Hello,

We build crop-spraying equipment and sell it through dealers, who also do the repairs. They are asking for a battery-powered six-rotor spraying drone with folding arms and a 30 L tank (30 kg of liquid), for fields too wet or steep for a tractor. We expect to sell 300 a year. It is a mid-priced working tool, so cost matters, but a grounded machine in spraying season costs the farmer more.

It must fly on the pack we already sell: 14 cells, 51.8 V, 30 Ah, 10 kg, 230 × 130 × 330 mm over its handle. The pack has contacts in its base, a groove for a 12 × 8 mm rail in each narrow side and a holding ledge at the back.

With that pack and an empty tank it should weigh no more than 34.5 kg. Fully loaded, please plan on 9.6 kW in hover and 0.15 h in the air. One flight must empty the tank, over a strip at least 8 m wide.

It travels in a small trailer. Folded, it must fit within 1.65 × 1.5 m, and it may be no more than 750 mm high. One person folds it and changes pack and tank in the field, without tools. It lands itself at 0.3 m/s on rough ground, with whatever is left in the tank.

Everything gets wet with pesticide and is hosed down afterwards, so electrics and bearings must survive that. A dealer must be able to replace one arm or one motor with ordinary hand tools.

We assemble in-house and have machining, sheet-metal, welding and composites shops. Outside we use foundries, forges, plastics and rubber moulders, extruders, platers, spring makers, and electronics and harness houses.

Regards

**Design reasoning**

**1. What it has to lift**

My estimate is 39 kg with the pack, plus 2.6 kg of cables and hoses. With 30 kg of liquid that makes about 72 kg, or 117 N a rotor. The motors give 222 N each at full power, 1.9 times the weight. I size the structure for 230 N at any rotor.

**2. Large propellers, to spare the pack**

Hover power falls as the propeller grows. With 700 mm propellers it would rise by 885/700, to about 12.8 kW, and the 1,554 Wh pack would last 0.12 h. I choose 885 mm. Neighbouring shafts stand at least 973 mm apart, which leaves 88 mm between tips.

- **Motor.** A direct-drive outrunner of 100 rpm/V needs about 4.7 N·m in loaded hover and is rated at 5.2, with a 9 N·m peak. That peak draws 9/0.0955 = 94 A from a 120 A driver.
- **Shaft.** It is 15 mm, in two sealed bearings. The upper one takes the lift.
- **Blades.** Each is glass-filled nylon, pivots on the hub for stowing and weighs 108 g. At 4,150 rpm it pulls 0.108 × 435² × 0.196 = 4.0 kN, about 22 MPa on average in its neck. The peak at the brass liner is estimated at 55 MPa and must be tested.

**3. A frame with a hole for the tank**

A rotor's lift puts 230 × 0.795 = 183 N·m into its root block. A single plate under a 58 mm block would have to be 12 mm thick at half its yield stress. Two 2 mm plates held 50 mm apart take the moment as a pull and a push of 183/0.052 = 3.5 kN. Shared by four M4 bolts, that is 110 MPa of bearing stress in 6061-T6. Box sections between the plates hold them apart, and the two beside the tank carry the main cables.

The tank's sump drops through a window in both plates, and its shoulder rests on four rubber pads. Its middle is only 20 mm ahead of the rotors' centre, so the balance hardly moves as it empties. The pack stands behind it, the electronics in front.

**4. Six arms that miss each other when folded**

With upright hinges every arm would swing at the same height, and a front arm would strike the side arm on its way back. So I roll each hinge about its tube:

- Front arms, 31°: they dip under the side arms, and their pods end with the tube axis about 76 mm above the floor.
- Side arms, 10°: they rise and swing forward.
- Rear arms, 20°: they rise and fold last, over the side roots.

**5. Locking an arm by hand**

Lift puts 230 × 0.656 = 151 N·m on the joint's faces; I set the proof load at 255. A lever latch beside the joint would need 151/0.0265 = 5.7 kN of preload to keep the faces shut. A ribbed sleeve with an M56 × 2 thread holds them almost all round instead, and needs only hand tightness, because its thread flanks carry the moment. A ball plunger keeps it from turning back.

The hinge pin works only while the arm is unlocked. Conical springs give it an estimated 8.7 N·m of friction, against 7 N·m from a front arm's weight.

The arm is a 40 × 37 carbon tube. At the socket's mouth it sees 230 × 604/1,683 = 83 MPa.

**6. Getting 30 L onto the crop**

Eight 110-015 tips pass about 0.59 L/min each at 3 bar, together 4.7 L/min, so the tank empties in 6.4 minutes. Two 5 L/min diaphragm pumps leave a margin.

One long boom would have to fold as well. Four rigid Y-shaped bars under the side and rear pods fold with their arms and put the nozzles in the downwash. The front pods carry none, because folded they lie too near the floor.

The tank is rotationally moulded polyethylene. A moulded tunnel ties its front wall to its back. Feet and lugs screw into blind welded bosses, so no screw reaches the liquid.

**7. Changing pack and tank with gloves on**

Two rails lead the pack onto its socket and keep it out if it is turned round. Pull a plunger, turn the latch 90°, and lift. For the tank, shut the valve, part the coupling, unscrew the level switch's plug and undo two thumb screws.

**8. Landing**

I allow 3 g. One leg then takes 72 × 9.81 × 3/4 = 530 N, about 225 mm outboard of its saddle. That is 119 N·m, or 155 MPa in the 25 × 2 tube. With the fore-and-aft lever added I estimate yield at 4.5 g. On rough ground two legs may take it all and yield at 4.5/2 = 2.25 g, short of the 3 g. Sprung legs would take harder landings but add mass and joints.

**9. Power, signals and hoses**

Full power draws about 570 A; the socket takes 600 A for 30 s, only 5% more, so the draw must be measured. A pair of 25 mm² leads runs up each side, plus beside minus so that their fields cancel, to a potted board with three motor plugs. The compass stands on a bridge high under the canopy. Arm leads run inside the tubes, and a loose twist gives the length that folding draws out. Hoses hang outside, where a leak shows.

**Making it, at 300 a year**

- Plates, deck, brackets, tank feet and lugs: laser cut, folded where needed. No tooling, and holes can move.
- Root blocks, hinge halves, sleeves, pod clamps and leg saddles: sawn from our own extrusions, then machined. The profile has to suit every length cut from it.
- Shafts, bells, motor bases, pins and joiners: turned, with fits cut in one chucking where they must run true.
- Blades, spray bars, filler cap, lenses and board tray: injection moulded, with draft, and with thick sections cored out.
- Canopy: vacuum formed ASA, then routed.
- Bought: pack, motor windings and magnets, drivers, pumps, nozzles, valve, sensors, carbon tubes, bearings.

**Assembly**

1. Bond and dowel the stubs in their blocks. Lay blocks and box sections on the bottom plate, add the top plate, bolt through.
2. Fit landing gear and battery cradle.
3. Bolt on the hinge roots, pin the arms, slide on the sleeves.
4. Build the motors on the bench; fit them to the wired pods, then fit the spray bars.
5. Fit boards, deck, sensors and canopy.
6. Fit tank, hoses, pack and latch; test with water.
7. Check rotor directions, then fit hubs and blades.

To replace a motor, undo four housing screws, lift it with its housing and part one phase plug; four more screws and a split grommet free it from the housing. To replace an arm, also unscrew its driver to unplug the supply underneath, take out and unplug the lamp, release any hose, open the sleeve, take out the hinge pin and draw the arm off its leads.

**Check against the brief**

- 30 L: about 33 L by estimate; to be measured.
- 34.5 kg with pack: missed. I estimate nearly 42 kg; the metal arm joints and frame are the price of low tooling. By estimate joints, frame and pods hold only 5 + 2.5 + 2.5 = 10 kg of metal, so they can't give up the whole 7 kg. At least the 3 kg that hover needs must come out of them; castings or forgings would need tooling, so their saving has to be worked out. Will the buyer accept about 39 kg?
- 9.6 kW in loaded hover: missed, about 10.1 kW at 72 kg. Taking out 3 kg would bring it to 10.1 × (69/72)^1.5 = 9.5 kW, only 1% inside, so hover power must then be measured.
- 0.15 h: missed fully loaded, since 1,554 Wh/10.1 kW = 0.15 h leaves no reserve. An empty pack means a fall, so the flight controller must be set to land it with charge in hand. With 3 kg out, 0.15 h leaves 1,554 − 9,500 × 0.15 = 129 Wh; whether that is enough, or more weight must go, has to be tested.
- Tank emptied in one flight: to be tested; it takes 6.4 minutes at 3 bar, against about 9 in the air.
- 8 m strip: to be tested; it depends on downwash and height.
- Folded size: met, about 1.48 × 1.32 m. By estimate the front arms' lamps pass only 5 mm above a level floor on the way there. Folding on rough ground is therefore missed: a clod would stop them, so the front hinges must roll less than 31°, by an angle still to be worked out. The front hubs already pass only 4 mm under the side bars' nozzles, so those bars must make room too, and the side arms may have to rise higher.
- Height: 747 mm at the filler cap; the moulded tank's spread could use up the 3 mm left, so to be measured.
- No tools in the field: met for arms, pack and tank. One person: missed for a full tank, which is over 30 kg, against the usual guide of 25 kg, and must rise 375 mm. May it be changed empty and filled in place?
- Landing at 0.3 m/s: missed on rough ground; the skids need a stronger tube or less overhang, to be worked out, then tested. A drop at 1 m/s would bend the legs.
- Wet and chemicals: pods have O-rings and sealed plugs, boards are potted, bearings have rubber seals; to be tested. The pack's socket has no seal in the model and needs one.
- Dealer repair: met, with hex keys and spanners.
- The pack: it fits, on its own grooves and ledge. That it can give 10,100/51.8 = 195 A in hover and 570 A at full power isn't shown; the buyer must tell us its current limit.
- Mid price: not costed; parts, tooling and labour must be summed before release.

Blade flutter and the fold's friction after wear also rest on sums until tested.

The model that follows has none of these changes yet. Release waits for them and for the buyer's answers.

design.py (build123d, millimetres) builds the pieces and their assembly, and ends with product, the parts list, where each made piece names the folder of its shop programs. Its other words: bodies: what moves as one, the first standing still; joins: how the copies of a body hold; joints: a tree, each at 0 in the pose drawn; after: joints that move first; holds_by: the pair that keeps a setting, or hand, or load; stops: copies that meet at the end of a range; couples: gears, screws, belts and cables; followers: pushed along until they touch; cables: drawn only; order: each copy with the way it comes from, and how far; show: about six seconds of the product at work; comes_out: pulls right out; beside: lies by the product; carries: the load of its use; yearly: how many are made in a year; spec: the ratings, loads, sizes and flows of such a product; drives: what moves each axis; tools: tool points with their payload; balances: it walks, flies, swims or balances; tolerances: datums, sizes and fits that matter, by piece. Part 1 of 5:

FILE: design.py
"""Six-rotor 30 L spraying drone with folding arms. The nose points to -y."""

import functools
import math

from build123d import *


# ---- Layout ----
ARM_Z = 425  # height of the arm tubes' axes
SIDE_X, ROW_X, ROW_Y = 990, 575, 880  # rotor centres
ARM_LENGTH = 656  # from the fold's mating faces to the rotor shaft
PROP_D = 885
TUBE_D, TUBE_BORE = 40, 37
REAR_FOLD, SIDE_FOLD, FRONT_FOLD = 138, 103, 110  # to their stops
REAR_ROLL, SIDE_ROLL = 20, 10  # of each fold about its tube
FRONT_ROLL = 31
# name, rotor centre, heading, roll of the fold about the tube, fold range, hand (1 anticlockwise), propeller angle
ARMS = [
    ("right", (SIDE_X, 0), 0, 180 - SIDE_ROLL, SIDE_FOLD, 1, 94),
    ("rear right", (ROW_X, ROW_Y), 60, 180 - REAR_ROLL, REAR_FOLD, -1, -28),
    ("rear left", (-ROW_X, ROW_Y), 120, REAR_ROLL, REAR_FOLD, 1, 25),
    ("left", (-SIDE_X, 0), 180, SIDE_ROLL, SIDE_FOLD, -1, 89),
    ("front left", (-ROW_X, -ROW_Y), 240, 180 + FRONT_ROLL, FRONT_FOLD, 1, -19),
    ("front right", (ROW_X, -ROW_Y), 300, -FRONT_ROLL, FRONT_FOLD, -1, 28),
]
BLADE_LAGS = [(6, -6), (0, 0), (0, 0), (-3, 3), (0, 0), (0, 0)]
STOW_SKEW = 6  # a stowed front hub stands a little askew, its high end inboard, and passes 4 mm under the side bar's nozzle
SPRAY_ARMS = 4  # the first four carry spray bars
CLEAR = {3: 3.4, 4: 4.5, 5: 5.5, 6: 6.6, 8: 8.5}  # clearance holes
FIT_HOLE, PIVOT_HOLE = 4.2, 6.2  # close fits on M4 and M6
SMALL_SCREW = (2.2, 6.5)  # the tapping screw of the circuit boards
CLINCH_HOLE = 5.4  # for M4 self-clinching nuts

# ---- Centre frame: two plates with box sections and root blocks between them ----
SHEET, FRAME_GAP = 2, 50
FLOOR_Z, ROOF_Z = ARM_Z - FRAME_GAP / 2, ARM_Z + FRAME_GAP / 2  # inner faces of the plates
BELLY_Z, TOP_Z = FLOOR_Z - SHEET, ROOF_Z + SHEET  # outer faces
PLATE_EDGE = [(164, -231), (217, -200), (200, -150), (200, -60), (221, -34), (221, 34), (200, 60), (200, 150), (217, 200), (164, 231), (144, 318)]
PLATE_CORNER = 6
NOSE_HALF, NOSE_Y, NOSE_BEND = 84, -286, 6  # the tab that is bent up from the bottom plate
NOSE_SHOULDER = 100
NOSE_SCREWS, CAMERA_SCREWS = [(-73, 416), (73, 416)], [(-17, 442), (17, 442)]  # x, z
CAMERA_LEAD_Z, CAMERA_LEAD_D, CAMERA_GROMMET = 428, 10, 7
HATCH_HALF, HATCH_Y = 104, -198  # the top plate is open over the distribution board
TANK_Y, TANK_DEPTH, SUMP_W = -20, 224, 248
TANK_PLAY, EDGING_LIP = 4, 2.5  # both windows have a rubber edging, which takes the tank's side loads
BATTERY_Y, BATTERY_SIZE, BATTERY_PLAY, BATTERY_LIFT = 195, (230, 130, 330), 3, 210
BATTERY_HANDLE, BATTERY_GRIP = 38, (110, 28)  # the handle's height, and the room under it for a gloved hand
BOX_WALL, BOX_CORNER = 1.5, 2
RAIL_X, RAIL_W, RAIL_LENGTH, RAIL_PORT = 146, 30, 220, 30
RAIL_BOLTS = [(-8, y) for y in (-98, -38, 38, 98)]  # near the inner wall, to leave the cables room
DIVIDER_W, DIVIDER_LENGTH, DIVIDER_BOLTS = 25, 200, (-58, 58)
LEG_YS = (-178, 290)
BAY_X, BAY_W, BAY_FROM, BAY_TO, BAY_BOLT_X, BAY_BOLT_YS = 128, 20, 126, 302, 131, (146, 244, 290)  # these carry the rear legs' load to the arms
PILLAR_D, PILLAR_HOLE, PILLAR_TAP = 8, 8.2, 12  # tapped pillars stand in the box sections, so the screws clamp solid metal
DIVIDER_YS = (LEG_YS[0], 112, LEG_YS[1])
LEAD_PORT, LEAD_PORT_SIZE, LEAD_PORT_CORNER = (152, 144), (22, 46), 6  # battery and pump leads come up here
BLOCK_AT, BLOCK_LENGTH, BLOCK_W, BLOCK_RING = -139, 50, 58, 23
BLOCK_BOLTS = [(x, y) for x in (-18, 18) for y in (-24.5, 24.5)]
# Each stub is bonded in its bored block. A dowel across both, parallel to the cross bolts, sets the fold's roll and the arm's reach.
STUB_WALL, STUB_BOND, LEAD_IN = 2, 0.1, 0.6
DOWEL_D, DOWEL_LENGTH, DOWEL_HOLE = 5, 55, 5.1  # ISO 2338 m6, pressed into the reamed block; the hole is the stub's

# ---- Arm fold: x runs outward from the mating faces, the pin stands on the +y side ----
# Locked, sleeve and faces carry the arm: 255 N m is 125 MPa in the socket and 15 MPa of shear in the thread.
# Unlocked, tongue and pin do: 80 N at the pod, which slides the whole aircraft round, is 170 MPa in the tongue at the stop.
ROOT_END, ROOT_D, ROOT_BORE, ROOT_SEAT = -112, 46, 38, -40
ROOT_RECESS = (-35, -17, 46)  # from, to, diameter: the collar is hollowed
COLLAR_FROM, COLLAR_TO, COLLAR_D = -42, -13, 60
THREAD_D, THREAD_PITCH, THREAD_LENGTH, RELIEF_D = 56, 2, 10, 53  # M56 x 2
# Root, socket and sleeve are hard anodised all over. Beside the slot the thread runs out on a flat, so no edge scrapes the sleeve.
THREAD_FLAT, THREAD_COAT = 23.7, 0.1  # each thread is cut so much looser, for its coat
CROSS_BOLTS, CROSS_FLAT, SPOT_D = (-88, -52), 22, 10
PIN_X, PIN_Y, PIN_D, PIN_PLAY = -27, 26.5, 6, 0.08  # the coat takes half of the play
LUG_HALF, LUG_FROM, LUG_Y, LUG_CORNER = 19, 19.8, 37, 3
TONGUE_T, TONGUE_FROM, TONGUE_TO, TONGUE_PLAY, EYE_R, EYE_BLEND = 22, 14, 23.5, 0.1, 6.5, 5.5
THRUST_BORE, THRUST_T = 6.2, 1  # a phenolic washer is bonded to each side of the tongue's eye
SLOT_W = TONGUE_T + 2 * THRUST_T
SLOT_FLOOR, SLOT_END, SLOT_CUTTER = TONGUE_FROM - 0.5, PIN_X - EYE_R - 0.7, 6  # the tongue stops on the slot's end
FLANGE_D, FLANGE_T, SOCKET_D, SOCKET_LENGTH, SOCKET_SEAT, BOND = 53, 10, 46, 52, 10, 0.15
SOCKET_BORE, SOCKET_BORE_Y = 30, -2.5  # set off from the tongue; the harness goes through with its 25 mm plugs on
MOUTH_CHAMFER = 1.4  # on both bores, where the sleeved leads slide out as the arm folds
SEAL_AT, SEAL_GROOVE, SEAL_ROOT, SEAL_CORD = 38, 2.4, 43.7, 1.5  # an O-ring keeps dirt out
SLEEVE_FROM, SLEEVE_TO, SLEEVE_D, SLEEVE_NOSE, SLEEVE_TAPER, SLEEVE_PLAY = -12, 47, 66, 50, 13, 0.1
SLEEVE_RIBS, FLUTE_R, FLUTE_DEPTH = 16, 5, 1.8
SLEEVE_TURNS = 7
KEEPER_X, KEEPER_LENGTH, KEEPER_GROOVE = 16, 8, 43.4  # a set screw in a wide groove keeps the sleeve on its arm
# A ball plunger in the collar drops into a dimple in the sleeve's end and holds it with 1.9 N m. At full thrust a thread without any
# friction would back off with 1.6 N m. The plunger is screwed in until its nose stands just off the shut sleeve.
DETENT_R, DETENT_BOSS, DETENT_GAP, DIMPLES, DIMPLE_D = 30.5, 13, 0.25, 32, 3.6
DETENT_THREAD, DETENT_LENGTH, DETENT_BALL, DETENT_STROKE = 8, 16, 4.5, 1.5
# The pin's shoulder draws tongue and washers against one cheek with 6 kN, which is 53 % of the nut's proof load and 72 MPa on a washer.
# That is 8.7 N m of friction when wet, against the 7 N m of a front arm's weight; the springs keep enough through 0.25 mm of wear.
PIN_SHOULDER_D, PIN_THREAD, PIN_TIP = 12, 5, -32.5
PIN_AF, PIN_HEAD_T, PIN_LIFT = 13, 3, 0.5  # the head stands clear of the cheek, and the collar's flat keeps it from turning
PIN_SPRING = (11, 5.3, 5)
PIN_NUT = (8, 5, 6.8)  # ISO 7040: across flats, hexagon, overall

# ---- Rotor pod: origin on the tube's axis under the shaft, x outward ----
TUBE_END = 31.5  # the tube backs the clamp's slots and slit; the 0.5 mm left before the lens drains the pod
POD_FROM, POD_TO, POD_W, POD_CORNER = -88, 46, 60, 4
TRAY_FROM, TRAY_TO = 21, 24  # the clamp's flat top, which shuts the housing
RING_FROM, RING_D, RELIEF_R = -38, 46, 6.5
KEEL_W, KEEL_Z, KEEL_TO, SLIT_Y, SLIT_W = 22, -36, 38, 5.6, 1.2
CLAMP_SCREWS, CLAMP_SCREW_Z = (-32, -1, 30), -29
LOCK_SCREWS, LENS_SCREW_X, LOCK_FLAT, LOCK_LAND = (-8, 8), 41.5, 23.3, 7  # two M3 screws in each flank key the tube, and one the lens
KEY_HOLE = 3.1
RING_SLOTS, RING_SLOT_SIZE = (-22, 22), (4, 18)
LEAD_SLOT_X, LEAD_SLOT_SIZE = 23, (14, 27)
HOUSING_TOP, HOUSING_ROOF, HOUSING_WALL, HUMP_TO, HUMP_TOP = 44, 40, 2.5, -60, 54
HOUSING_SCREWS = [(x, y) for x in (-52, 35) for y in (-26.5, 26.5)]
HOUSING_BOSS, HOUSING_TAP, SHAFT_HOLE = 9, 9, 20
POD_CORD, POD_GROOVE, POD_SEAL_AT = 1.2, (1.5, 0.9), 1  # an O-ring lies in the tray, so far under the housing's wall
PHASE_HOLE, PHASE_AT = 21, (-36, -15.5)  # the phase plug, 19.3 over its corners, goes through; a split grommet then shuts the hole
HUMP_PANEL, HUMP_PANEL_DEPTH = (16, 42), 1
ESC_FROM, ESC_TO, ESC_W, ESC_H = -82, 31, 42, 8  # the potted motor driver
ESC_SCREWS, ESC_EAR = [(-4, s * 22) for s in (1, -1)], 3
# The phase leads lie in a hairpin over the driver, so they are plugged in with the housing held 90 mm off
PHASE_LEAD, PHASE_PLUG_AT, PHASE_PLUG, HAIRPIN_X = 4, (-34, 15), (20, 18, 7), 27
PHASE_DOWN, HAIRPIN_Z, LEAD_BEND = (-38, -17.5), TRAY_TO + ESC_H + PHASE_LEAD / 2 + 0.5, 3.3  # leads bend at so many diameters
# The motor's inside is that of a 9616 outrunner
BASE_Z, BASE_D, BASE_T, POST_D, LIP_BORE, LIP_T = 43, 54, 8, 36, 24, 1.5
MOTOR_SEAT = BASE_D + 0.2
MOTOR_SCREWS = [(x, y) for x in (-15.5, 15.5) for y in (-15.5, 15.5)]
JOURNAL_D, BEARING_D, BEARING_W, INNER_RING_D = 15, 28, 7, 19.2  # 6902, the upper bearing
LOWER_D, LOWER_W, LOWER_RING_D, LOWER_FLOAT = 32, 9, 20.4, 0.3  # 6002: the upper one passes its seat without leaving adhesive there
# Lift goes from the shaft's screw through both inner rings and their spacer to the upper bearing, which is bonded under the lip.
# The lower outer ring slides in its seat, and a wave spring under it preloads the pair.
JOURNAL_FIT, HOUSING_FIT, STATOR_BOND = 0.005, 0.02, 0.05  # k5 and H7 on the bearings; the stator is bonded, so its post doesn't close on them
PRELOAD_SPRING, SHAFT_SHORT = (31, 26, 1.5), 0.5  # the shaft ends inside the lower ring, so its washer clamps the rings
SPACER_LENGTH = 12.5
BEARING_ZS = (BASE_Z + PRELOAD_SPRING[2], BASE_Z + PRELOAD_SPRING[2] + LOWER_W + SPACER_LENGTH)
SHOULDER_Z = BEARING_ZS[1] + BEARING_W
STATOR_D, STACK_Z, STACK, STATOR_SLOTS, MAGNETS = 96, 52, 16, 36, 40
YOKE_D, YOKE_BORE, YOKE_FROM, YOKE_TO = 106, 102, 50, 72
BELL_D, BELL_BORE, BELL_SPIGOT, BELL_FLOOR, BELL_RIM, BELL_TOP, BELL_FLAT = 108, 97, 3, 78, 80, 85, 44
VENTS, VENT_Z, VENT_H, VENT_CUTTER, VENT_REACH = 12, 73.5, 2.5, 20, 47.5
SEAT_D, SHAFT_HEAD, SHAFT_HEAD_T, PRESS = 19, 22, 2, 0.06  # H7/x6, so a hot bell still grips its shaft
BELL_BOSS_D, BELL_BOSS_Z = 44, 75.5  # a boss under the bell lengthens the shaft's seat against the propeller's rocking
HUB_SCREWS = [(x, y) for x in (-10, 10) for y in (-12, 12)]
PIVOT_X, HUB_W, HUB_T, HUB_BLOCK, HUB_BLOCK_CORNER, HUB_PLATE_T = 34, 36, 6, 31, 3, 5
HUB_WINDOW, HUB_DIMPLE, HUB_DIMPLE_X, HUB_DIMPLE_DEPTH = 8, 5, 8.5, 1.5  # in the block's flanks
ROOT_T, BLADE_EYE_D, SHIM_T, SHIM_D, BUSH_D, BUSH_PLAY = 11, 36, 0.5, 34, 10, 0.1
LINER_D, LINER_WAIST, LINER_WAIST_W = 14, 13, 3  # a brass liner is moulded into each eye
SPRING_D, SPRING_BORE, SPRING_T = 24, 10.2, 0.8  # a wave spring under each blade gives it 0.4 N m of friction on the liner's ends
HUB_GAP = SPRING_T + ROOT_T + 2 * SHIM_T
BUSH_BORE, BUSH_LENGTH = 6.1, HUB_GAP
SPRING_Z = -ROOT_T / 2 - SHIM_T - SPRING_T  # from the blade's middle
BLADE_Z = BELL_TOP + HUB_T - SPRING_Z
HUB_TOP = BELL_TOP + HUB_T + HUB_GAP + HUB_PLATE_T
BLADE_SWING = 100  # the neck meets the hub's block
# At full power a blade pulls 4 kN: 55 MPa at the edge of its liner (33 in hover), and 44 MPa at most in eye, neck and span (27 in hover).
# The sections are 8 to 9 % thick: in moist nylon (6 GPa) every mode is still damped at 4150 rpm, and the air's load is under half of divergence.
# distance from the pivot, leading edge, trailing edge, thickness, pitch angle, fullness of the section
BLADE_ROWS = [
    (-20, 25, -25, 14, 0, 1), (-4, 25, -25, 14, 0, 1), (4, 22, -22, 6.3, 0, 1), (22, 15, -15, 6.4, 0, 1), (45, 16, -20, 6.6, 9, 0.5),
    (80, 22, -37, 6.6, 17, 0), (115, 26, -46, 6.4, 17, 0),
    (160, 25, -43, 5.8, 14, 0), (210, 24, -38, 5.2, 11.5, 0), (300, 20, -27, 4, 8.5, 0), (370, 16, -19, 3, 7, 0), (PROP_D / 2 - PIVOT_X, 9, -13, 2, 6, 0),
]
EYE_DRAFT, NECK_W, NECK_BLEND = 0.3, 30, 25  # the eye's rim runs into the neck in one radius
EYE_CORE_R, EYE_CORE_ROUND, EYE_WEB = 12.3, 6, 5.7  # a shallow round flute cores each face, and runs out before the neck
TRAILING_EDGE, TIP_DROOP, CAMBER, RAKE = 0.8, 14, 0.1, 2  # the blade leaves its eye rising along the sum of pull and lift, so the neck is hardly bent
LENS_D, LENS_LENGTH, LENS_SPIGOT, LENS_BORE, LENS_WALL, LENS_DIMPLES, LENS_EYE = 45, 24, 14, 36.5, 2.5, 12, 12
LAMP_BOARD_D, LAMP_BOARD_Z, LAMP_SCREWS, LAMP_SCREW_HOLE, BOARD_T = 35.5, 12, (-11.5, 11.5), 2.4, 1.6
LAMP_BACK, LAMP_POT, LAMP_PLUG = LAMP_BOARD_Z - BOARD_T, 4, (8, 14)  # the board shuts the lens and is potted over; its sealed plug stands out

# ---- Blade holders: across the arm and up, from the tube's axis ----
# Each goes over a rotor's two stowed blades and snaps onto the tube from the side, 290 mm from the shaft, where a tilted rotor leans on it
# with 0.7 N. They are taken off for flight, and lie behind the aircraft.
HOLDER_EDGE = [(64, 122), (-62, 122), (-76, 25), (-72, -32), (8, -66), (52, -48), (47, -26), (-8, -12), (-8, 12), (59, 32)]
HOLDER_T, HOLDER_CORNER, HOLDER_GRIP, HOLDER_WINDOW, HOLDER_WINDOW_Z = 20, 10, 1.5, (104, 36), 91
HOSE_D, HOSE_Z = 8, -TUBE_D / 2 - 4.5
HOLDER_DRAFT, HOLDER_NOTCHES = 1, (125, 175, 270)  # the notches round the tube take hoses
HOLDER_PLACES = [(x, y) for y in (580, 770, 960) for x in (-70, 70)]

# ---- Spray bars: origin under the pod's keel, the long branch toward +x ----
# Each is one rigid moulded Y. Its stem is cored from both ends, and its branches are channels that are open underneath
STEM_LENGTH, STEM_W, BAR_T, BAR_H, BAR_SLOPE = 167, 19, 17, 16, 7.5  # the branches' axes meet at the stem's length
BAR_WALL, BAR_CORNER, CROTCH_R, ARCH_R, BAR_DRAFT = 3, 5, 12, 80, 0.6
STEM_BORE, CHANNEL_W, CHANNEL_R = (13.6, 11.2), 12.8, 2  # at the roots of their cores
STEM_FLANGE, STEM_FLANGE_T, STEM_HEAD_D, STEM_HEAD = 46, 4, 25, 40
STEM_BOLT_R, STEM_HOLES = 18, 6  # two of the holes are used: the bar stands across the flight path on a side or a rear arm
STEM_SCREWS = (-STEM_BOLT_R, STEM_BOLT_R)
NOZZLE_XS, BAR_EYE_D, BAR_EYE_T, BAR_SEAT, BAR_RELIEF = (190, -120), 17.4, 13.5, 4, 24  # a nozzle's seat lies so far under its branch's axis
BAR_TURNS = (0, 180, 0, 180)  # the long branch points outward at the sides and inward at the rear
VALVE_TURNS = [(0, 140), (0, 180), (0, 180), (0, 220)]  # the side bars' inner valves are set aft, clear of the folding front pods
STEM_TEE_Z, TIE_XS, HOSE_SAG, HOSE_BEND, BRANCH_HOSE_D = -135, (-371, -75), 7, 180, 6

# ---- Landing gear ----
LEG_D, LEG_WALL, LEG_BEND = 25, 2, 55  # loaded, the legs yield at 4.5 g; the aircraft lands itself at 0.3 m/s, which is 3 g
JOINER_D, JOINER_BORE, JOINER_LENGTH, JOINER_COLLAR = 20.7, 11, 150, 23  # it is as strong as the tubes, and takes their moments off the plate
SADDLE_RISE, SADDLE_SLIT = 20, 1.5  # the tubes pass under the frame nuts
LEG_Z = BELLY_Z - SADDLE_RISE
SKID_PATH = [(10, LEG_YS[0], LEG_Z), (192, LEG_YS[0], LEG_Z), (325, -346, LEG_D / 2), (328, 350, LEG_D / 2), (222, LEG_YS[1], LEG_Z), (10, LEG_YS[1], LEG_Z)]
SADDLE_XS, SADDLE_LENGTH, SADDLE_W, SADDLE_WALL, SADDLE_BOLT, SADDLE_JAW = (-88, -28, 28, 88), 24, 48, 3, 19, 5

# ---- Tank ----
TANK_WALL, TANK_CORNER = 2.6, 10
PAD_SIZE, PAD_X, PAD_Y = (50, 44, 6), 178, 78  # the shoulder rests on four rubber pads
SUMP_Z, TANK_SEAT_Z, TANK_TOP = 162, TOP_Z + PAD_SIZE[2], 670
TANK_W, EAVE_Z, RIDGE_HALF, BROW, TANK_BEVEL = 424, 636, 108, (30, 12), 18
# A moulded tunnel ties the front wall to the back: full, they swell 0.5 mm at the plates, and the sides lean on the edging
TUNNEL_Z, TUNNEL_MOUTH, TUNNEL_WAIST = ARM_Z, 64, 40
HANDLE_W, HANDLE_CORNER = 36, 8
HANDLE = [(-166, 622), (-66, 736), (126, 736), (202, 657), (202, 622)]
HANDLE_EYE = [(-84, 648), (-84, 676), (-60, 704), (117, 704), (148, 670), (140, 646)]
NOTCH_W, NOTCH_DEPTH, NOTCH_H, NOTCH_CORNER = 54, 26, 18, 6
CAP_AT, CAP_TILT = (-206, TANK_Y, 712), -39  # middle of the cap's top face
CAP_D, CAP_H, CAP_WALL, CAP_FLUTES, CAP_FLUTE_D, CAP_FLUTE_DEPTH, VENT_D = 116, 25, 3, 12, 24, 2, 5
CAP_DRAFT = 1
NECK_D, NECK_PITCH, NECK_THREAD, NECK_ROOT_D, NECK_LENGTH = 108, 4, 21, 100, 110  # four turns shut the cap
NECK_STEP, NECK_BASE_D = 32, 108
GASKET_T, GASKET_GAP, GASKET_LAND = 3, 2, 4  # closed-cell PE foam: 120 N squeezes it by a third, which is 3 N m on the cap
MOUTH_D, COLLAR_SPIGOT, NECK_CORNER = 80, 86, 4  # the neck's thread is on a collar that is welded in
BUNG_YS, BUNG_D, BUNG_T, BUNG_SPIGOT, BUNG_THREAD, BUNG_PITCH = (-72, 35), 44, 9, 28, 20, 1.5  # for outlet and level switch
BUNG_SEAL, BUNG_RELIEF = (25.4, 1.6), (20.4, 3.5)  # diameter and depth
OUTLET_AF, OUTLET_HEX, OUTLET_D, OUTLET_LENGTH, OUTLET_BORE, ELBOW_THREAD, ELBOW_PITCH = 27, 7, 20, 36, 11, 14, 1.5
FOOT_X, FOOT_W, FOOT_T, FOOT_FROM, FOOT_TO, FOOT_Z, FORK_W, FORK_H = 85, 46, 3, -122, 44, 78, 18, 25
LUG_X, LUG_W, LUG_T, LUG_H, LUG_TOE, LUG_SCREW_Z, THUMB_Y = 167, 42, 3, 48, 30, 488, 112
LUG_SLOT, TOE_SLOT = 4, 8  # the lugs are set to the moulding's height; the toes' slots take up 8.5 mm either way on its width, where 4.6 are needed
# Feet and lugs are screwed to flanged polyethylene bosses with blind M5 inserts, spin welded into the wall: no screw passes into the liquid
TANK_SCREWS, TANK_INSERT_D, TANK_INSERT_LENGTH, TANK_INSERT_TAP = (-12, 12), 9, 10, 8.5
TANK_BOSS_D, TANK_BOSS_T, TANK_BOSS_HOLE, TANK_BOSS_SPIGOT = 20, 3, 14, 10
FOOT_SLOT = 2  # one of each foot's holes is a slot
BEND_R = 2.5

# ---- Canopy: corners of its right half ----
CANOPY_WALL, CANOPY_ROUND, CANOPY_BACK = 2.1, 6, -138  # the least that 4 mm sheet thins to in forming
CROWN, BROW_POINT, NOSE_POINT = (110, -150, 577), (106, -315, 497), (107, -341, 461)
SHOULDER, CHEEK_POINT = (217, CANOPY_BACK, 460), (212, -200, 454)
# Under its crease each cheek falls back into a hollow, and the jaw steps out again below it
CREASE_POINT, HOLLOW_POINT, JAW_POINT = (190, -238, 457), (173, -240, 414), (184, -251, 402)
CHIN_POINT, HEEL_POINT = (106, -337, 403), (106, -288, 389)
ARCH_D, ARCH_X, ARCH_Z, ARCH_END = 64, 208, 426, -208  # the cheeks curve round the front arms' roots
SKIRT_CUTS = [(-248, 399), (-239, 430), (-214, 457)]  # y, z: behind and under these it is open for the frame, the antennas and the legs
RECESS_HALF, RECESS_TOP, RECESS_Y, RECESS_FLARE = 85, 459, NOSE_Y - CANOPY_WALL, 10
BELLY_HALF, BELLY_TOP = 78, 393
CANOPY_DRAFT, CANOPY_OFFCUT = 3, 18
GATE_HALF, GATE_TOP = 50, 454  # it is open round the camera, and slides off with two screws out

# ---- Sensors under the nose ----
BRACKET_W, BRACKET_FROM, BRACKET_TO = 80, 318, 451
RADAR_SIZE, RADAR_Z = (84, 20, 84), 350  # the radar's frame
RADAR_GAP, RADAR_SILL, RADAR_HEAD_Z, RADAR_LEAD_Z = 42, 6, 346, 378  # the head sits between the frame's cheeks, over an opening
METER_SIZE, METER_Z, METER_PORTS = (64, 32, 44), 356, (-11, 11)
RADAR_SCREWS = [(x, METER_Z + z) for x in (-28, 28) for z in (-28, 28)]
CAMERA_Z, CAMERA_SIZE, CAMERA_GRIP = 433, (96, 44, 38), 9
SENSOR_PORT, SENSOR_PORT_D = (96, -243), 12
ANTENNA_AT, ANTENNA_LENGTH = (112, -224), 200
TEE_AT, TEE_Z = (182, -78), BELLY_Z - 8

# ---- Electronics under the canopy ----
# Two like boards, one for each side's three motors, are potted in one tray
BOARD_SIZE, BOARD_X, BOARD_Y, BOARD_Z, POWER_BOARD_T, BOARD_SCREW_HOLE = (66, 66), 34, -239, FLOOR_Z + 6, 2, 2.4
POT_SIZE, POT_H, POT_WALL, POT_CORNER, POT_FILL, POT_POST, POT_PILOT = (142, 73), 18, 2, 5, 16, 6, 1.7
POT_SCREW_X, POT_EAR, POT_EAR_T, POT_DRAFT = 78, 12, 3, 1
BOARD_SCREWS = [(x, y) for x in (-28, 28) for y in (-28, 28)]
MOTOR_PLUGS = [(x, 0) for x in (7, -8, -23)]  # front, side and rear arm
PLUG_PITCH, PLUG_HOLE, PLUG_SIZE = 12, 5, (12.5, 25, 24)
BATTERY_LUGS, LEAD_HOLE = [(23, 8.5), (23, -8.5)], 7.5
OUTLETS, OUTLET_LEAD, SIGNAL_LEAD, SIGNAL_X = [(9, 24), (9, -24)], 5, 2.5, -17  # fused; near each is the pad for its speed signal
DIODE_AT, PART_ROOM = (18.5, -23), (9, 6.5, 3)
# Each fuse stands in a sealed holder that rises out of the potting, and is drawn out through the deck. A short at an outlet is 2.2 kA at most.
FUSES, FUSE_SIZE, FUSE_HOLDER, FUSE_CAP_H, FUSE_PITCH, FUSE_PORT = [(-3, 23), (-3, -23)], (6.3, 32), (14, 38), 10, 7.5, 22
POSTS, POST_LENGTH = [(x, y) for x in (-79, 79) for y in (-213, -269)], 75
DECK_Z = FLOOR_Z + POST_LENGTH
DECK_EDGE = [(150, -146), (150, -200), (98, -280)]
DECK_PORT, DECK_PORT_SIZE = (0, -217), (110, 22)
# centre, size
MODULES = {
    "Flight controller": ((0, -174), (72, 46, 18)),
    "Power module": ((-105, -176), (54, 36, 15)),
    "Radio": ((105, -176), (66, 50, 24)),
    "Bus hub": ((-82, -241), (56, 38, 14)),
    "Satellite receiver": ((38, -252), (48, 44, 14)),
}
MODULE_SCREW = 16  # either side of the middle
# The compass stands on a bridge under the canopy's crown, 120 mm from the nearest power lead, and between the two sides' pairs
COMPASS_Y, COMPASS_Z, COMPASS_SIZE = -160, 546, (44, 26, 10)
BRIDGE_HALF, BRIDGE_W, BRIDGE_FOOT, BRIDGE_SCREW = 42, 20, 64, 55

# ---- Battery bay and pumps ----
CRADLE_Z, CRADLE_HALF, CRADLE_FLANGE, CRADLE_FROM, CRADLE_TO = 250, 119.5, 140, 134, 256
CRADLE_SCREWS = [(s * BAY_BOLT_X, y) for s in (1, -1) for y in BAY_BOLT_YS[:2]]
TAIL_HALF, TAIL_TO = 40, 318
CUSHION_SIZE, CUSHION_X, CUSHION_GAP = (18, 86, 10), 100, 7.5  # firm foam: the pack's 100 N and 60 N from the latch squeeze it by a quarter
STOP_SIZE, STOP_Y = (18, 15, 5), 52  # 2.5 mm lower the pack lands on four flat stops, still 2 mm above the floor's screws and the socket's nose
BATTERY_Z = CRADLE_Z + SHEET + CUSHION_GAP
# Two rails behind the middle run in the pack's grooves. They lead it onto the socket, take its side loads, and keep it out if it is turned round.
GUIDE_Y, GUIDE_W, GUIDE_T, GUIDE_FROM, GUIDE_TO, GUIDE_PLAY, GUIDE_SCREWS, GUIDE_BEVEL = 240, 12, 8, 262, 456, 0.3, (280, 378), 35
GUIDE_X = CRADLE_HALF - SHEET - GUIDE_T / 2
SOCKET_Y, SOCKET_NOSE, SOCKET_SCREW, SOCKET_PLAY = 153, (72, 16, 20), 46, 1
POLE_X, POLE_YS, POLE_SIZE, POLE_TOP, POLE_TAIL = 18, (5, -5), (24, 2), 32, (22, -13)  # a pair of blades for each side
BATTERY_LEAD, CLAMP_X, CLAMP_EAR = 9, 85, 17  # clamps take the leads' pull off the socket
PUMP_AT, PUMP_DROP, PUMP_SCREWS = (8, 214), 29, [(x, y) for x in (14, 78) for y in (-32, 32)]
TERRAIN_Y, TERRAIN_SCREW = 292, 32
LEDGE_Z, LATCH_REACH, LATCH_TAIL, LATCH_T, LATCH_W = TOP_Z + 7, 26, 46, 11, 27
LATCH_RAMP, LATCH_RAMP_RUN, LATCH_RAMP_LENGTH = 3, 8, 12  # under the nose's leading flank
LATCH_SWING, LATCH_FLOAT, PEG_R, PEG_D, PEG_PLAY = 90, 0.2, 10.5, 5, 0.5
PLUNGER_R, PLUNGER_PIN, PLUNGER_PLAY, PLUNGER_PULL, PLUNGER_THREAD = 20, 4, 0.3, 3, 8  # it locks the latch in a hole in the plate, shut and open

LOW = (Align.CENTER, Align.CENTER, Align.MIN)
HIGH = (Align.CENTER, Align.CENTER, Align.MAX)
SIDES = (1, -1)


def outline(points, plane=Plane.XY, radius=0):
    """A closed polygon on a plane, its corners rounded if a radius is given."""
    with BuildSketch(plane) as sketch:
        with BuildLine():
            Polyline(*points, close=True)
        make_face()
        if radius:
            fillet(sketch.vertices(), radius)
    return sketch.sketch


def both_sides(half):
    """The outline of which half is the right side, from front to back."""
    return [*half, *[(-x, y) for x, y in reversed(half)]]


def across(x):
    return Plane.YZ.offset(x)


def aim(point, way):
    """A place whose z axis points along way."""
    return Plane(point, z_dir=way).location


def spot(place, x=0, y=0, z=0):
    return (place * Pos(x, y, z)).position


def way(place, x=0, y=0, z=0):
    return spot(place, x, y, z) - place.position


# ---- Places ----
PODS = [Pos(*centre, ARM_Z) * Rot(0, 0, heading) for _, centre, heading, *_ in ARMS]
BLOCKS = [pod * Pos(BLOCK_AT - ARM_LENGTH, 0, 0) * Rot(0, 0, 180 * (arm[3] % 180 > 90)) for pod, arm in zip(PODS, ARMS)]  # end for end on the other hand
FOLDS = [pod * Pos(-ARM_LENGTH, 0, 0) * Rot(arm[3], 0, 0) for pod, arm in zip(PODS, ARMS)]
PINS = [fold * Pos(PIN_X, PIN_Y, 0) for fold in FOLDS]
ROTORS = [Pos(*arm[1], ARM_Z) * Rot(0, 0, arm[6]) for arm in ARMS]
PIVOTS = [rotor * Rot(0, 0, turn) * Pos(PIVOT_X, 0, BLADE_Z) * Rot(0, 0, lag) for rotor, lags in zip(ROTORS, BLADE_LAGS) for turn, lag in zip((0, 180), lags)]
LOCK_HOLES = [aim((x, s * LOCK_FLAT, 0), (0, s, 0)) for s in SIDES for x in LOCK_SCREWS]  # in a pod
LAMPS = [pod * Pos(POD_TO, 0, 0) * Rot(0, 90, 0) for pod in PODS]
BARS = [Pos(spot(pod, z=KEEL_Z)) * Rot(0, 0, turn) for pod, turn in zip(PODS, BAR_TURNS)]
NOZZLE_SEATS = [(x, -STEM_LENGTH - abs(x) * math.tan(math.radians(BAR_SLOPE)) - BAR_SEAT) for x in NOZZLE_XS]  # x, z in a bar
NOZZLES = [bar * Pos(x, 0, z) * Rot(0, 0, turn) for bar, turns in zip(BARS, VALVE_TURNS) for (x, z), turn in zip(NOZZLE_SEATS, turns)]
RAILS = [Pos(s * RAIL_X, 0, ARM_Z) * Rot(0, 0, 90 - 90 * s) for s in SIDES]
MOUTHS = [rail * Rot(0, 0, turn) * Pos(0, RAIL_LENGTH / 2, 0) for rail in RAILS for turn in (0, 180)]
CAP = Pos(CAP_AT) * Rot(0, CAP_TILT, 0)
MOUTH_Z = -CAP_WALL - GASKET_GAP  # under the cap's top face
NECK_TOP = MOUTH_Z - NECK_THREAD
PUMPS = [Pos(s * PUMP_AT[0], PUMP_AT[1], CRADLE_Z) * Rot(0, 0, 90 - 90 * s) for s in SIDES]
BOARDS = [Pos(s * BOARD_X, BOARD_Y, BOARD_Z) * Rot(0, 0, 90 - 90 * s) for s in SIDES]
TANK_BACK, TANK_WINDOW = TANK_Y + TANK_DEPTH / 2, (SUMP_W + 2 * TANK_PLAY, TANK_DEPTH + 2 * TANK_PLAY)
BRACKET_Y = NOSE_Y - SHEET  # its front face
UP, DOWN, FORE, AFT, RIGHT, LEFT = (0, 0, 1), (0, 0, -1), (0, -1, 0), (0, 1, 0), (1, 0, 0), (-1, 0, 0)


def plan(place, x=0, y=0):
    p = spot(place, x, y)
    return round(p.X, 3), round(p.Y, 3)


FRAME_BOLTS = [plan(block, *p) for block in BLOCKS for p in BLOCK_BOLTS]
BOX_SCREWS = [
    *[plan(rail, *p) for rail in RAILS for p in RAIL_BOLTS],
    *[(x, y) for y in DIVIDER_YS for x in DIVIDER_BOLTS],
    *[(s * BAY_BOLT_X, BAY_BOLT_YS[2]) for s in SIDES],
]
PILLARS = [*BOX_SCREWS, *CRADLE_SCREWS]
LEG_BOLTS = [(x, y + s * SADDLE_BOLT) for y in LEG_YS for x in SADDLE_XS for s in SIDES]
TEE_SCREWS = [(s * (TEE_AT[0] - 11), TEE_AT[1]) for s in SIDES]
PLATE_NUTS = [*TEE_SCREWS, *LEG_BOLTS]
THUMB_SCREWS = [(s * LUG_X, THUMB_Y) for s in SIDES]
ANTENNAS = [(s * ANTENNA_AT[0], ANTENNA_AT[1]) for s in SIDES]
BOARD_POSTS = [plan(board, *p) for board in BOARDS for p in BOARD_SCREWS]
POT_SCREWS = [(s * POT_SCREW_X, BOARD_Y) for s in SIDES]
BRIDGE_SCREWS = [(s * BRIDGE_SCREW, COMPASS_Y) for s in SIDES]
COMPASS_SCREWS = [(s * MODULE_SCREW, COMPASS_Y) for s in SIDES]
# The outlets in use: for the right pump, the left pump and the power module
IN_USE = [(0, 0), (1, 1), (1, 0)]  # board, outlet
OUTLET_LEADS = [plan(BOARDS[board], *OUTLETS[n]) for board, n in IN_USE]
FUSE_PLACES = [BOARDS[board] * Pos(*FUSES[n], POWER_BOARD_T) for board, n in IN_USE]
SIGNAL_LEADS = [plan(board, SIGNAL_X, y) for board, (_, y) in zip(BOARDS, OUTLETS)]
MODULE_SCREWS = [(x + s * MODULE_SCREW, y) for (x, y), _ in list(MODULES.values())[1:] for s in SIDES]
PUMP_BOLTS = [plan(pump, *p) for pump in PUMPS for p in PUMP_SCREWS]
FLOOR_NUTS = [
    *PUMP_BOLTS, *[(s * x, y) for s in SIDES for x, y in ((SOCKET_SCREW, SOCKET_Y), (TERRAIN_SCREW, TERRAIN_Y), (CLAMP_X, SOCKET_Y + CLAMP_EAR))],
]
POLES = [Pos(0, SOCKET_Y, CRADLE_Z) * Rot(0, 0, 90 - 90 * s) * Pos(POLE_X, y) for s in SIDES for y in POLE_YS]  # plus and minus, right and left
GUIDE_HOLES = [aim((s * CRADLE_HALF, GUIDE_Y, z), (s, 0, 0)) for s in SIDES for z in GUIDE_SCREWS]
TANK_BOSSES = [
    *[aim((s * FOOT_X + x, TANK_Y, SUMP_Z), DOWN) for s in SIDES for x in TANK_SCREWS],
    *[aim((s * LUG_X + x, TANK_BACK, LUG_SCREW_Z), AFT) for s in SIDES for x in TANK_SCREWS],
]


# ---- Centre frame ----
def plate_sketch(nose):
    """What both plates share: the edge, the windows for tank and battery, and the through bolts."""
    with BuildSketch() as sketch:
        Polygon(*both_sides([*nose, *PLATE_EDGE]), align=None)
        fillet(sketch.vertices().filter_by(lambda v: abs(v.X) > NOSE_HALF + 1), PLATE_CORNER)
        with Locations((0, TANK_Y)):
            RectangleRounded(*TANK_WINDOW, TANK_CORNER, mode=Mode.SUBTRACT)
        with Locations((0, BATTERY_Y)):
            RectangleRounded(BATTERY_SIZE[0] + 2 * BATTERY_PLAY, BATTERY_SIZE[1] + 2 * BATTERY_PLAY, TANK_CORNER, mode=Mode.SUBTRACT)
        with Locations(*FRAME_BOLTS):
            Circle(FIT_HOLE / 2, mode=Mode.SUBTRACT)
        with Locations(*PILLARS):
            Circle(CLEAR[4] / 2, mode=Mode.SUBTRACT)
    return sketch.sketch


def latch_arc():
    """The way of the latch's peg; with the slot's round ends it stops the latch at both ends of its swing."""
    short = math.degrees(PEG_PLAY / 2 / PEG_R)
    return Edge.make_circle(PEG_R, start_angle=90 + short, end_angle=90 + LATCH_SWING - short)


def make_top_plate():
    with BuildPart() as plate:
        extrude(plate_sketch([(HATCH_HALF, HATCH_Y), (HATCH_HALF + 20, PLATE_EDGE[0][1])]), SHEET, dir=UP)
        with Locations(*THUMB_SCREWS):
            Hole(CLINCH_HOLE / 2)
        with BuildSketch():
            with Locations((0, LEG_YS[1])):
                Circle(PILLAR_HOLE / 2)
                with PolarLocations(PLUNGER_R, 2, 90, 2 * LATCH_SWING):
                    Circle((PLUNGER_PIN + PLUNGER_PLAY) / 2)
                SlotArc(latch_arc(), PEG_D + PEG_PLAY)
        extrude(amount=SHEET, mode=Mode.SUBTRACT)
    return plate.part


def bent_strip(points, width, plane, radius=BEND_R, thick=SHEET):
    """Sheet bent along a path of its mid-thickness, as wide as width about the plane."""
    with BuildPart() as strip:
        with BuildSketch(plane):
            with BuildLine() as path:
                FilletPolyline(*points, radius=radius + thick / 2)
                offset(amount=thick / 2, side=Side.BOTH)
            make_face()
            for end, before in ((points[0], points[1]), (points[-1], points[-2])):
                heading = math.degrees(math.atan2(end[1] - before[1], end[0] - before[0]))
                with Locations(Pos(end) * Rot(0, 0, heading)):
                    Rectangle(thick, 2 * thick, align=(Align.MIN, Align.CENTER), mode=Mode.SUBTRACT)
        extrude(amount=width / 2, both=True)
    return strip.part


SHOULDER_Y = NOSE_Y + SHEET + NOSE_BEND + 2  # where the tab leaves the plate


def make_bottom_plate():
    middle = NOSE_Y + SHEET / 2
    with BuildPart() as plate:
        extrude(plate_sketch([(NOSE_SHOULDER, SHOULDER_Y)]), SHEET, dir=UP)
        add(bent_strip([(SHOULDER_Y, SHEET / 2), (middle, SHEET / 2), (middle, ROOF_Z - BELLY_Z)], 2 * NOSE_HALF, Plane.YZ, NOSE_BEND))
        with Locations(*PLATE_NUTS, *POT_SCREWS):
            Hole(CLINCH_HOLE / 2)
        with Locations((0, LEG_YS[1])):
            Hole(CLEAR[5] / 2)
        with Locations(*POSTS):
            Hole(CLEAR[4] / 2)
        with Locations(*ANTENNAS):
            Hole(CLEAR[6] / 2)
        with BuildSketch():
            with Locations(*[(s * LEAD_PORT[0], LEAD_PORT[1]) for s in SIDES]):
                RectangleRounded(*LEAD_PORT_SIZE, LEAD_PORT_CORNER)
        extrude(amount=SHEET, mode=Mode.SUBTRACT)
        with Locations(*[aim((x, middle, z - BELLY_Z), FORE) for x, z in NOSE_SCREWS + CAMERA_SCREWS]):
            Hole(CLINCH_HOLE / 2, SHEET)
        with Locations(aim((0, middle, CAMERA_LEAD_Z - BELLY_Z), FORE)):
            Hole(CAMERA_GROMMET / 2, SHEET)
        with Locations(*[(s * SENSOR_PORT[0], SENSOR_PORT[1]) for s in SIDES]):
            Hole(SENSOR_PORT_D / 2)
    return plate.part


def box_section(width, length, plane):
    with BuildPart() as box:
        with BuildSketch(plane):
            RectangleRounded(width, FRAME_GAP, BOX_CORNER)
            RectangleRounded(width - 2 * BOX_WALL, FRAME_GAP - 2 * BOX_WALL, BOX_CORNER - BOX_WALL, mode=Mode.SUBTRACT)
        extrude(amount=length / 2, both=True)
    return box.part


def make_side_rail():
    with BuildPart() as rail:
        add(box_section(RAIL_W, RAIL_LENGTH, Plane.XZ))
        with Locations(*RAIL_BOLTS):
            Hole(PILLAR_HOLE / 2)
        with Locations(aim((RAIL_W / 2, 0, 0), (1, 0, 0))):
            Hole(RAIL_PORT / 2, 2 * BOX_WALL)  # the side arm's leads enter here
    return rail.part


BAY_Y = (BAY_FROM + BAY_TO) / 2
BAY_HOLES = [(BAY_BOLT_X - BAY_X, y - BAY_Y) for y in BAY_BOLT_YS]

def make_bay_rail():
    with BuildPart() as rail:
        add(box_section(BAY_W, BAY_TO - BAY_FROM, Plane.XZ))
        with Locations(*BAY_HOLES):
            Hole(PILLAR_HOLE / 2)
    return rail.part


def make_divider():
    with BuildPart() as divider:
        add(box_section(DIVIDER_W, DIVIDER_LENGTH, Plane.YZ))
        with Locations(*[(x, 0) for x in DIVIDER_BOLTS]):
            Hole(PILLAR_HOLE / 2)
        Hole(PILLAR_HOLE / 2)  # the rear one carries the battery latch
    return divider.part


def block_section(bore=TUBE_D + STUB_BOND):
    with BuildSketch() as voids:
        Rectangle(TUBE_D + 1, FRAME_GAP - 2 * SHEET)
        Circle(BLOCK_RING, mode=Mode.SUBTRACT)
        Rectangle(BLOCK_W, 28, mode=Mode.SUBTRACT)
        Rectangle(20, FRAME_GAP, mode=Mode.SUBTRACT)
        fillet(voids.vertices(), 0.8)
    with BuildSketch() as section:
        RectangleRounded(BLOCK_W, FRAME_GAP, 1.5)
        Circle(bore / 2, mode=Mode.SUBTRACT)
        add(voids.sketch, mode=Mode.SUBTRACT)
    return section.sketch


def dowel_place(roll):
    return Rot(roll, 0, 0) * aim((0, 0, 0), AFT)


def root_block(roll):
    with BuildPart() as block:
        extrude(Plane.YZ * block_section(), BLOCK_LENGTH / 2, both=True)
        chamfer(block.edges().filter_by(GeomType.CIRCLE).filter_by(lambda e: abs(2 * e.radius - TUBE_D - STUB_BOND) < 0.01), LEAD_IN)
        with Locations(*BLOCK_BOLTS):
            Hole(FIT_HOLE / 2)
        with Locations(dowel_place(roll)):
            Hole(DOWEL_D / 2)
    return block.part


def make_rear_block():
    return root_block(REAR_ROLL)


def make_side_block():
    return root_block(SIDE_ROLL)


def make_front_block():
    return root_block(FRONT_ROLL)


STUB_FROM = BLOCK_AT - BLOCK_LENGTH / 2


def make_root_stub():
    with BuildPart() as stub:
        with BuildSketch(across(STUB_FROM)):
            Circle(TUBE_D / 2)
            Circle(TUBE_D / 2 - STUB_WALL, mode=Mode.SUBTRACT)
        extrude(amount=ROOT_SEAT - STUB_FROM)
        with Locations(*[aim((x, 0, 0), AFT) for x in CROSS_BOLTS]):
            Hole(FIT_HOLE / 2)
        with Locations(aim((BLOCK_AT, 0, 0), AFT)):
            Hole(DOWEL_HOLE / 2)
    return stub.part


# ---- Arm fold. Turned outlines are (x, radius) ----
ROOT_OUTSIDE = [(ROOT_END, ROOT_D / 2 - 0.5), (ROOT_END + 0.5, ROOT_D / 2), (COLLAR_FROM, ROOT_D / 2)]
ROOT_NOSE = [
    (COLLAR_TO, RELIEF_D / 2), (-THREAD_LENGTH, RELIEF_D / 2), (-THREAD_LENGTH, THREAD_D / 2), (-1.5, THREAD_D / 2), (0, THREAD_D / 2 - 1.5),
]
ROOT_INSIDE = [(ROOT_END, TUBE_D / 2 + 0.55), (ROOT_END + 0.5, TUBE_D / 2 + 0.05), (ROOT_SEAT, TUBE_D / 2 + 0.05), (ROOT_SEAT, ROOT_BORE / 2),
    (-MOUTH_CHAMFER, ROOT_BORE / 2), (0, ROOT_BORE / 2 + MOUTH_CHAMFER)]


ROOT_SPOTS = [(x, s) for x in CROSS_BOLTS for s in SIDES]
SLOT_CORNERS = [(SLOT_END + 2, s * (SLOT_W / 2 - 2)) for s in SIDES]
DETENT_NOSE, BALL_AT = SLEEVE_FROM - DETENT_GAP, SLEEVE_FROM + DIMPLE_D / 2 - DETENT_BALL / math.sqrt(2)  # the ball's middle, in a dimple
BALL_OUT = DETENT_NOSE + DETENT_STROKE - DETENT_BALL / 2 - BALL_AT  # what is left of its stroke there


def collar_section():
    with BuildSketch() as section:
        Circle(COLLAR_D / 2)
        with Locations((LUG_FROM, 0)):
            Rectangle(COLLAR_D, COLLAR_D, align=(Align.MIN, Align.CENTER), mode=Mode.SUBTRACT)
        with Locations((LUG_Y / 2, 0)):
            RectangleRounded(LUG_Y, 2 * LUG_HALF, LUG_CORNER)
        fillet(section.vertices().filter_by(lambda v: abs(v.X - LUG_FROM) < 0.01), 0.5)
        with Locations((-DETENT_R, 0)):
            Circle(DETENT_BOSS / 2)
        fillet(section.vertices().filter_by(lambda v: v.X < 0 and 1 < abs(v.Y) < DETENT_BOSS), 3)
    return section.sketch


def make_hinge_root():
    with BuildPart() as root:
        revolve(outline([(ROOT_END, 0), *ROOT_OUTSIDE, (COLLAR_TO, ROOT_D / 2), *ROOT_NOSE, (0, 0)]), Axis.X)
        extrude(across(COLLAR_FROM) * collar_section(), COLLAR_TO - COLLAR_FROM)
        revolve(outline([(ROOT_END, 0), *ROOT_INSIDE, (0, 0)]), Axis.X, mode=Mode.SUBTRACT)
        start, end, d = ROOT_RECESS
        barrel((start, 0, 0), RIGHT, d, end - start, Mode.SUBTRACT)
        with Locations((0, THREAD_FLAT, 0)):
            Box(THREAD_LENGTH, THREAD_D, THREAD_D, align=(Align.MAX, Align.MIN, Align.CENTER), mode=Mode.SUBTRACT)
        with Locations(aim((COLLAR_FROM, -DETENT_R, 0), LEFT)):
            Hole(DETENT_THREAD / 2, COLLAR_TO - COLLAR_FROM)  # M8
        with BuildSketch(Plane.XZ.offset(-SLOT_FLOOR)):
            with Locations((SLOT_END, 0)):
                Rectangle(-SLOT_END, SLOT_W, align=(Align.MIN, Align.CENTER))
            with Locations(*SLOT_CORNERS):
                Circle(SLOT_CUTTER / 2)
        extrude(amount=-LUG_Y, mode=Mode.SUBTRACT)
        with Locations((PIN_X, PIN_Y, LUG_HALF)):
            CounterBoreHole(PIN_D / 2, PIN_SHOULDER_D / 2, LUG_HALF)
        with Locations(*[aim((x, s * CROSS_FLAT, 0), (0, s, 0)) for x, s in ROOT_SPOTS]):
            Cylinder(SPOT_D / 2, 2, align=LOW, mode=Mode.SUBTRACT)
            Hole(FIT_HOLE / 2, CROSS_FLAT)
    return root.part


SOCKET_OUTSIDE = [(0, FLANGE_D / 2), (FLANGE_T, FLANGE_D / 2), (FLANGE_T, SOCKET_D / 2), (SOCKET_LENGTH - 1, SOCKET_D / 2), (SOCKET_LENGTH, SOCKET_D / 2 - 0.6)]
SOCKET_INSIDE = [(SOCKET_LENGTH, TUBE_D / 2 + BOND + 0.5), (SOCKET_LENGTH - 0.5, TUBE_D / 2 + BOND), (SOCKET_SEAT, TUBE_D / 2 + BOND)]


def round_pin(radius, angle):
    return PIN_X + radius * math.cos(math.radians(angle)), PIN_Y + radius * math.sin(math.radians(angle))


EYE_BACK = round_pin(EYE_R, 225)
HEEL = (EYE_BACK[0] + EYE_BACK[1] - TONGUE_FROM, TONGUE_FROM)
# A rear tongue meets the slot's end with its back. The others have a shoulder, tangent to the eye, that meets it sooner.
STOP_R, STOP_ANGLE = math.hypot(SLOT_END - PIN_X, LUG_Y - PIN_Y), math.degrees(math.atan2(LUG_Y - PIN_Y, SLOT_END - PIN_X))
SHOULDER_END = SLEEVE_FROM - 1.5


def shoulder(fold, end=SHOULDER_END):
    """Where the shoulder that stops a fold leaves the eye, and where it ends."""
    angle = STOP_ANGLE - fold + math.degrees(math.acos(EYE_R / STOP_R))
    x, y = round_pin(EYE_R, angle)
    return (x, y), (end, y - (end - x) / math.tan(math.radians(angle)))


def tongue_sketch(fold):
    back = [(PIN_X, TONGUE_TO)] if fold == REAR_FOLD else [(SHOULDER_END, TONGUE_TO), *reversed(shoulder(fold))]
    with BuildSketch() as tongue:
        Polygon(EYE_BACK, HEEL, (0, TONGUE_FROM), (0, TONGUE_TO), *back, align=None)
        with Locations((PIN_X, PIN_Y)):
            Circle(EYE_R)
        if fold == REAR_FOLD:
            fillet(tongue.vertices().filter_by(lambda v: abs(v.Y - TONGUE_TO) < 0.01 and v.X < -1), EYE_BLEND)
    return tongue.sketch


# from, to, diameter
SOCKET_GROOVES = [
    (KEEPER_X - 2.5, KEEPER_X + 2 + THREAD_PITCH * SLEEVE_TURNS, KEEPER_GROOVE), (SEAL_AT - SEAL_GROOVE / 2, SEAL_AT + SEAL_GROOVE / 2, SEAL_ROOT),
]


def fold_socket(fold):
    with BuildPart() as socket:
        revolve(outline([(0, 0), *SOCKET_OUTSIDE, *SOCKET_INSIDE, (SOCKET_SEAT, 0)]), Axis.X)
        with Locations(aim((0, SOCKET_BORE_Y, 0), LEFT)):
            CounterSinkHole(SOCKET_BORE / 2, SOCKET_BORE / 2 + MOUTH_CHAMFER, SOCKET_SEAT, 90)
        for start, end, d in SOCKET_GROOVES:
            revolve(outline([(start, SOCKET_D), (start, d / 2), (end, d / 2), (end, SOCKET_D)]), Axis.X, mode=Mode.SUBTRACT)
        split(bisect_by=Plane.XZ.offset(-TONGUE_TO), keep=Keep.TOP)
        extrude(tongue_sketch(fold), (TONGUE_T - TONGUE_PLAY) / 2, both=True)
        with Locations((PIN_X, PIN_Y)):
            Hole(PIN_D / 2)
    return socket.part


def make_rear_socket():
    return fold_socket(REAR_FOLD)


def make_side_socket():
    return fold_socket(SIDE_FOLD)


def make_front_socket():
    return fold_socket(FRONT_FOLD)


def make_thrust_washer():
    return ring(2 * EYE_R, THRUST_BORE, THRUST_T)


SLEEVE_OUTSIDE = [(SLEEVE_FROM, SLEEVE_D / 2 - 1), (SLEEVE_FROM + 1, SLEEVE_D / 2), (SLEEVE_TO - SLEEVE_TAPER, SLEEVE_D / 2), (SLEEVE_TO, SLEEVE_NOSE / 2)]
SLEEVE_BORE = SOCKET_D + 2 * SLEEVE_PLAY
SLEEVE_INSIDE = [(SLEEVE_TO, SLEEVE_BORE / 2), (FLANGE_T + 1, SLEEVE_BORE / 2), (FLANGE_T, SLEEVE_BORE / 2 + 0.5), (FLANGE_T, THREAD_D / 2),
    (SLEEVE_FROM, THREAD_D / 2)]


def sleeve_section():
    with BuildSketch() as section:
        Circle(SLEEVE_D / 2)
        with PolarLocations(SLEEVE_D / 2 - FLUTE_DEPTH + FLUTE_R, SLEEVE_RIBS):
            Circle(FLUTE_R, mode=Mode.SUBTRACT)
    return section.sketch


def make_lock_sleeve():
    with BuildPart() as sleeve:
        revolve(outline([*SLEEVE_OUTSIDE, *SLEEVE_INSIDE]), Axis.X)
        with Locations(across(SLEEVE_FROM)):
            with PolarLocations(SLEEVE_D / 2 - FLUTE_DEPTH + FLUTE_R, SLEEVE_RIBS):
                Cylinder(FLUTE_R, SLEEVE_TO - SLEEVE_FROM, align=LOW, mode=Mode.SUBTRACT)
            with PolarLocations(DETENT_R, DIMPLES):
                Cone(DIMPLE_D / 2, 0, DIMPLE_D / 2, align=LOW, mode=Mode.SUBTRACT)
        with Locations(aim((KEEPER_X, SLEEVE_D / 2, 0), AFT)):
            Hole(4 / 2, SLEEVE_D / 4)  # M4
    return sleeve.part


# Outlines turned about z are (radius, z)
PIN_R, PIN_SHOULDER_R = (PIN_D - PIN_PLAY) / 2, (PIN_SHOULDER_D - PIN_PLAY) / 2
PIN_STEP, PIN_SHOULDER, PIN_NECK = 1 - LUG_HALF, (SLOT_W - TONGUE_PLAY) / 2, LUG_HALF + PIN_LIFT
PIN_END = [(PIN_THREAD / 2 - 0.6, PIN_TIP), (PIN_THREAD / 2, PIN_TIP + 0.6), (PIN_THREAD / 2, PIN_STEP)]
PIN_JOURNALS = [(PIN_R - 0.3, PIN_STEP), (PIN_R, PIN_STEP + 0.5), (PIN_R, PIN_SHOULDER), (PIN_SHOULDER_R, PIN_SHOULDER), (PIN_SHOULDER_R, PIN_NECK)]


def make_hinge_pin():
    with BuildPart() as pin:
        revolve(outline([(0, PIN_TIP), *PIN_END, *PIN_JOURNALS, (0, PIN_NECK)], Plane.XZ), Axis.Z)
        with BuildSketch(Plane.XY.offset(PIN_NECK)):
            RegularPolygon(PIN_AF / 2, 6, major_radius=False)
        extrude(amount=PIN_HEAD_T)
    return pin.part


# ---- Rotor pod ----
def clamp_section():
    with BuildSketch() as section:
        Circle(RING_D / 2)
        with Locations((0, TRAY_FROM)):
            Rectangle(POD_W, TRAY_TO - TRAY_FROM, align=(Align.CENTER, Align.MIN))
        with Locations((0, KEEL_Z / 2)):
            RectangleRounded(KEEL_W, -KEEL_Z, 1.5)
        with Locations((0, TRAY_FROM / 2)):
            Rectangle(TUBE_D - 6, TRAY_FROM)
        Rectangle(2 * LOCK_FLAT, LOCK_LAND)
        Circle(TUBE_D / 2, mode=Mode.SUBTRACT)
    return section.sketch


def pod_plan():
    with BuildSketch() as sketch:
        with Locations(((POD_FROM + POD_TO) / 2, 0)):
            RectangleRounded(POD_TO - POD_FROM, POD_W, POD_CORNER)
    return sketch.sketch


def lead_slot():
    with BuildSketch() as slot:
        with Locations((LEAD_SLOT_X, 0)):
            SlotOverall(LEAD_SLOT_SIZE[1], LEAD_SLOT_SIZE[0], rotation=90)
    return slot.sketch


def clamp_reliefs():
    """Seen from the side: the ring ends under the tray, and the keel short of the lamp."""
    with BuildSketch(Plane.XZ) as reliefs:
        with Locations((RING_FROM, TRAY_FROM)):
            RectangleRounded(-POD_FROM, 2 * TUBE_D, RELIEF_R, align=(Align.MAX, Align.MAX))
        with Locations((KEEL_TO, -RING_D / 2)):
            RectangleRounded(POD_TO, TUBE_D, RELIEF_R, align=(Align.MIN, Align.MAX))
    return reliefs.sketch


def make_pod_clamp():
    with BuildPart() as clamp:
        extrude(across(POD_FROM) * clamp_section(), POD_TO - POD_FROM)
        extrude(pod_plan(), -KEEL_Z, both=True, mode=Mode.INTERSECT)
        extrude(clamp_reliefs(), POD_W, both=True, mode=Mode.SUBTRACT)
        with Locations((0, SLIT_Y, 0)):
            Box(-2 * POD_FROM, SLIT_W, TUBE_D, align=HIGH, mode=Mode.SUBTRACT)
        with BuildSketch(Plane.XZ):
            with Locations(*[(x, 0) for x in RING_SLOTS]):
                SlotOverall(RING_SLOT_SIZE[1], RING_SLOT_SIZE[0], rotation=90)
        extrude(amount=POD_W, both=True, mode=Mode.SUBTRACT)
        extrude(lead_slot(), TRAY_TO, mode=Mode.SUBTRACT)
        extrude(Pos(0, 0, TRAY_TO) * pod_groove(), POD_GROOVE[1], dir=DOWN, mode=Mode.SUBTRACT)
        with Locations(*[aim((x, SLIT_Y, CLAMP_SCREW_Z), AFT) for x in CLAMP_SCREWS]):
            Hole(4 / 2, KEEL_W)  # M4
            Cylinder(CLEAR[4] / 2, KEEL_W, align=LOW, mode=Mode.SUBTRACT)
        with Locations(*LOCK_HOLES, aim((LENS_SCREW_X, LOCK_FLAT, 0), AFT)):
            Hole(3 / 2, 5)  # M3
        with Locations(*[(x, 0, KEEL_Z) for x in STEM_SCREWS]):
            Hole(4 / 2, -KEEL_Z)  # M4
        with Locations(*[(x, y, TRAY_TO) for x, y in ESC_SCREWS]):
            Hole(3 / 2, TRAY_TO - TRAY_FROM)  # M3
        with Locations(*[(x, y, TRAY_TO) for x, y in HOUSING_SCREWS]):
            Hole(CLEAR[3] / 2, TRAY_TO - TRAY_FROM)
    return clamp.part
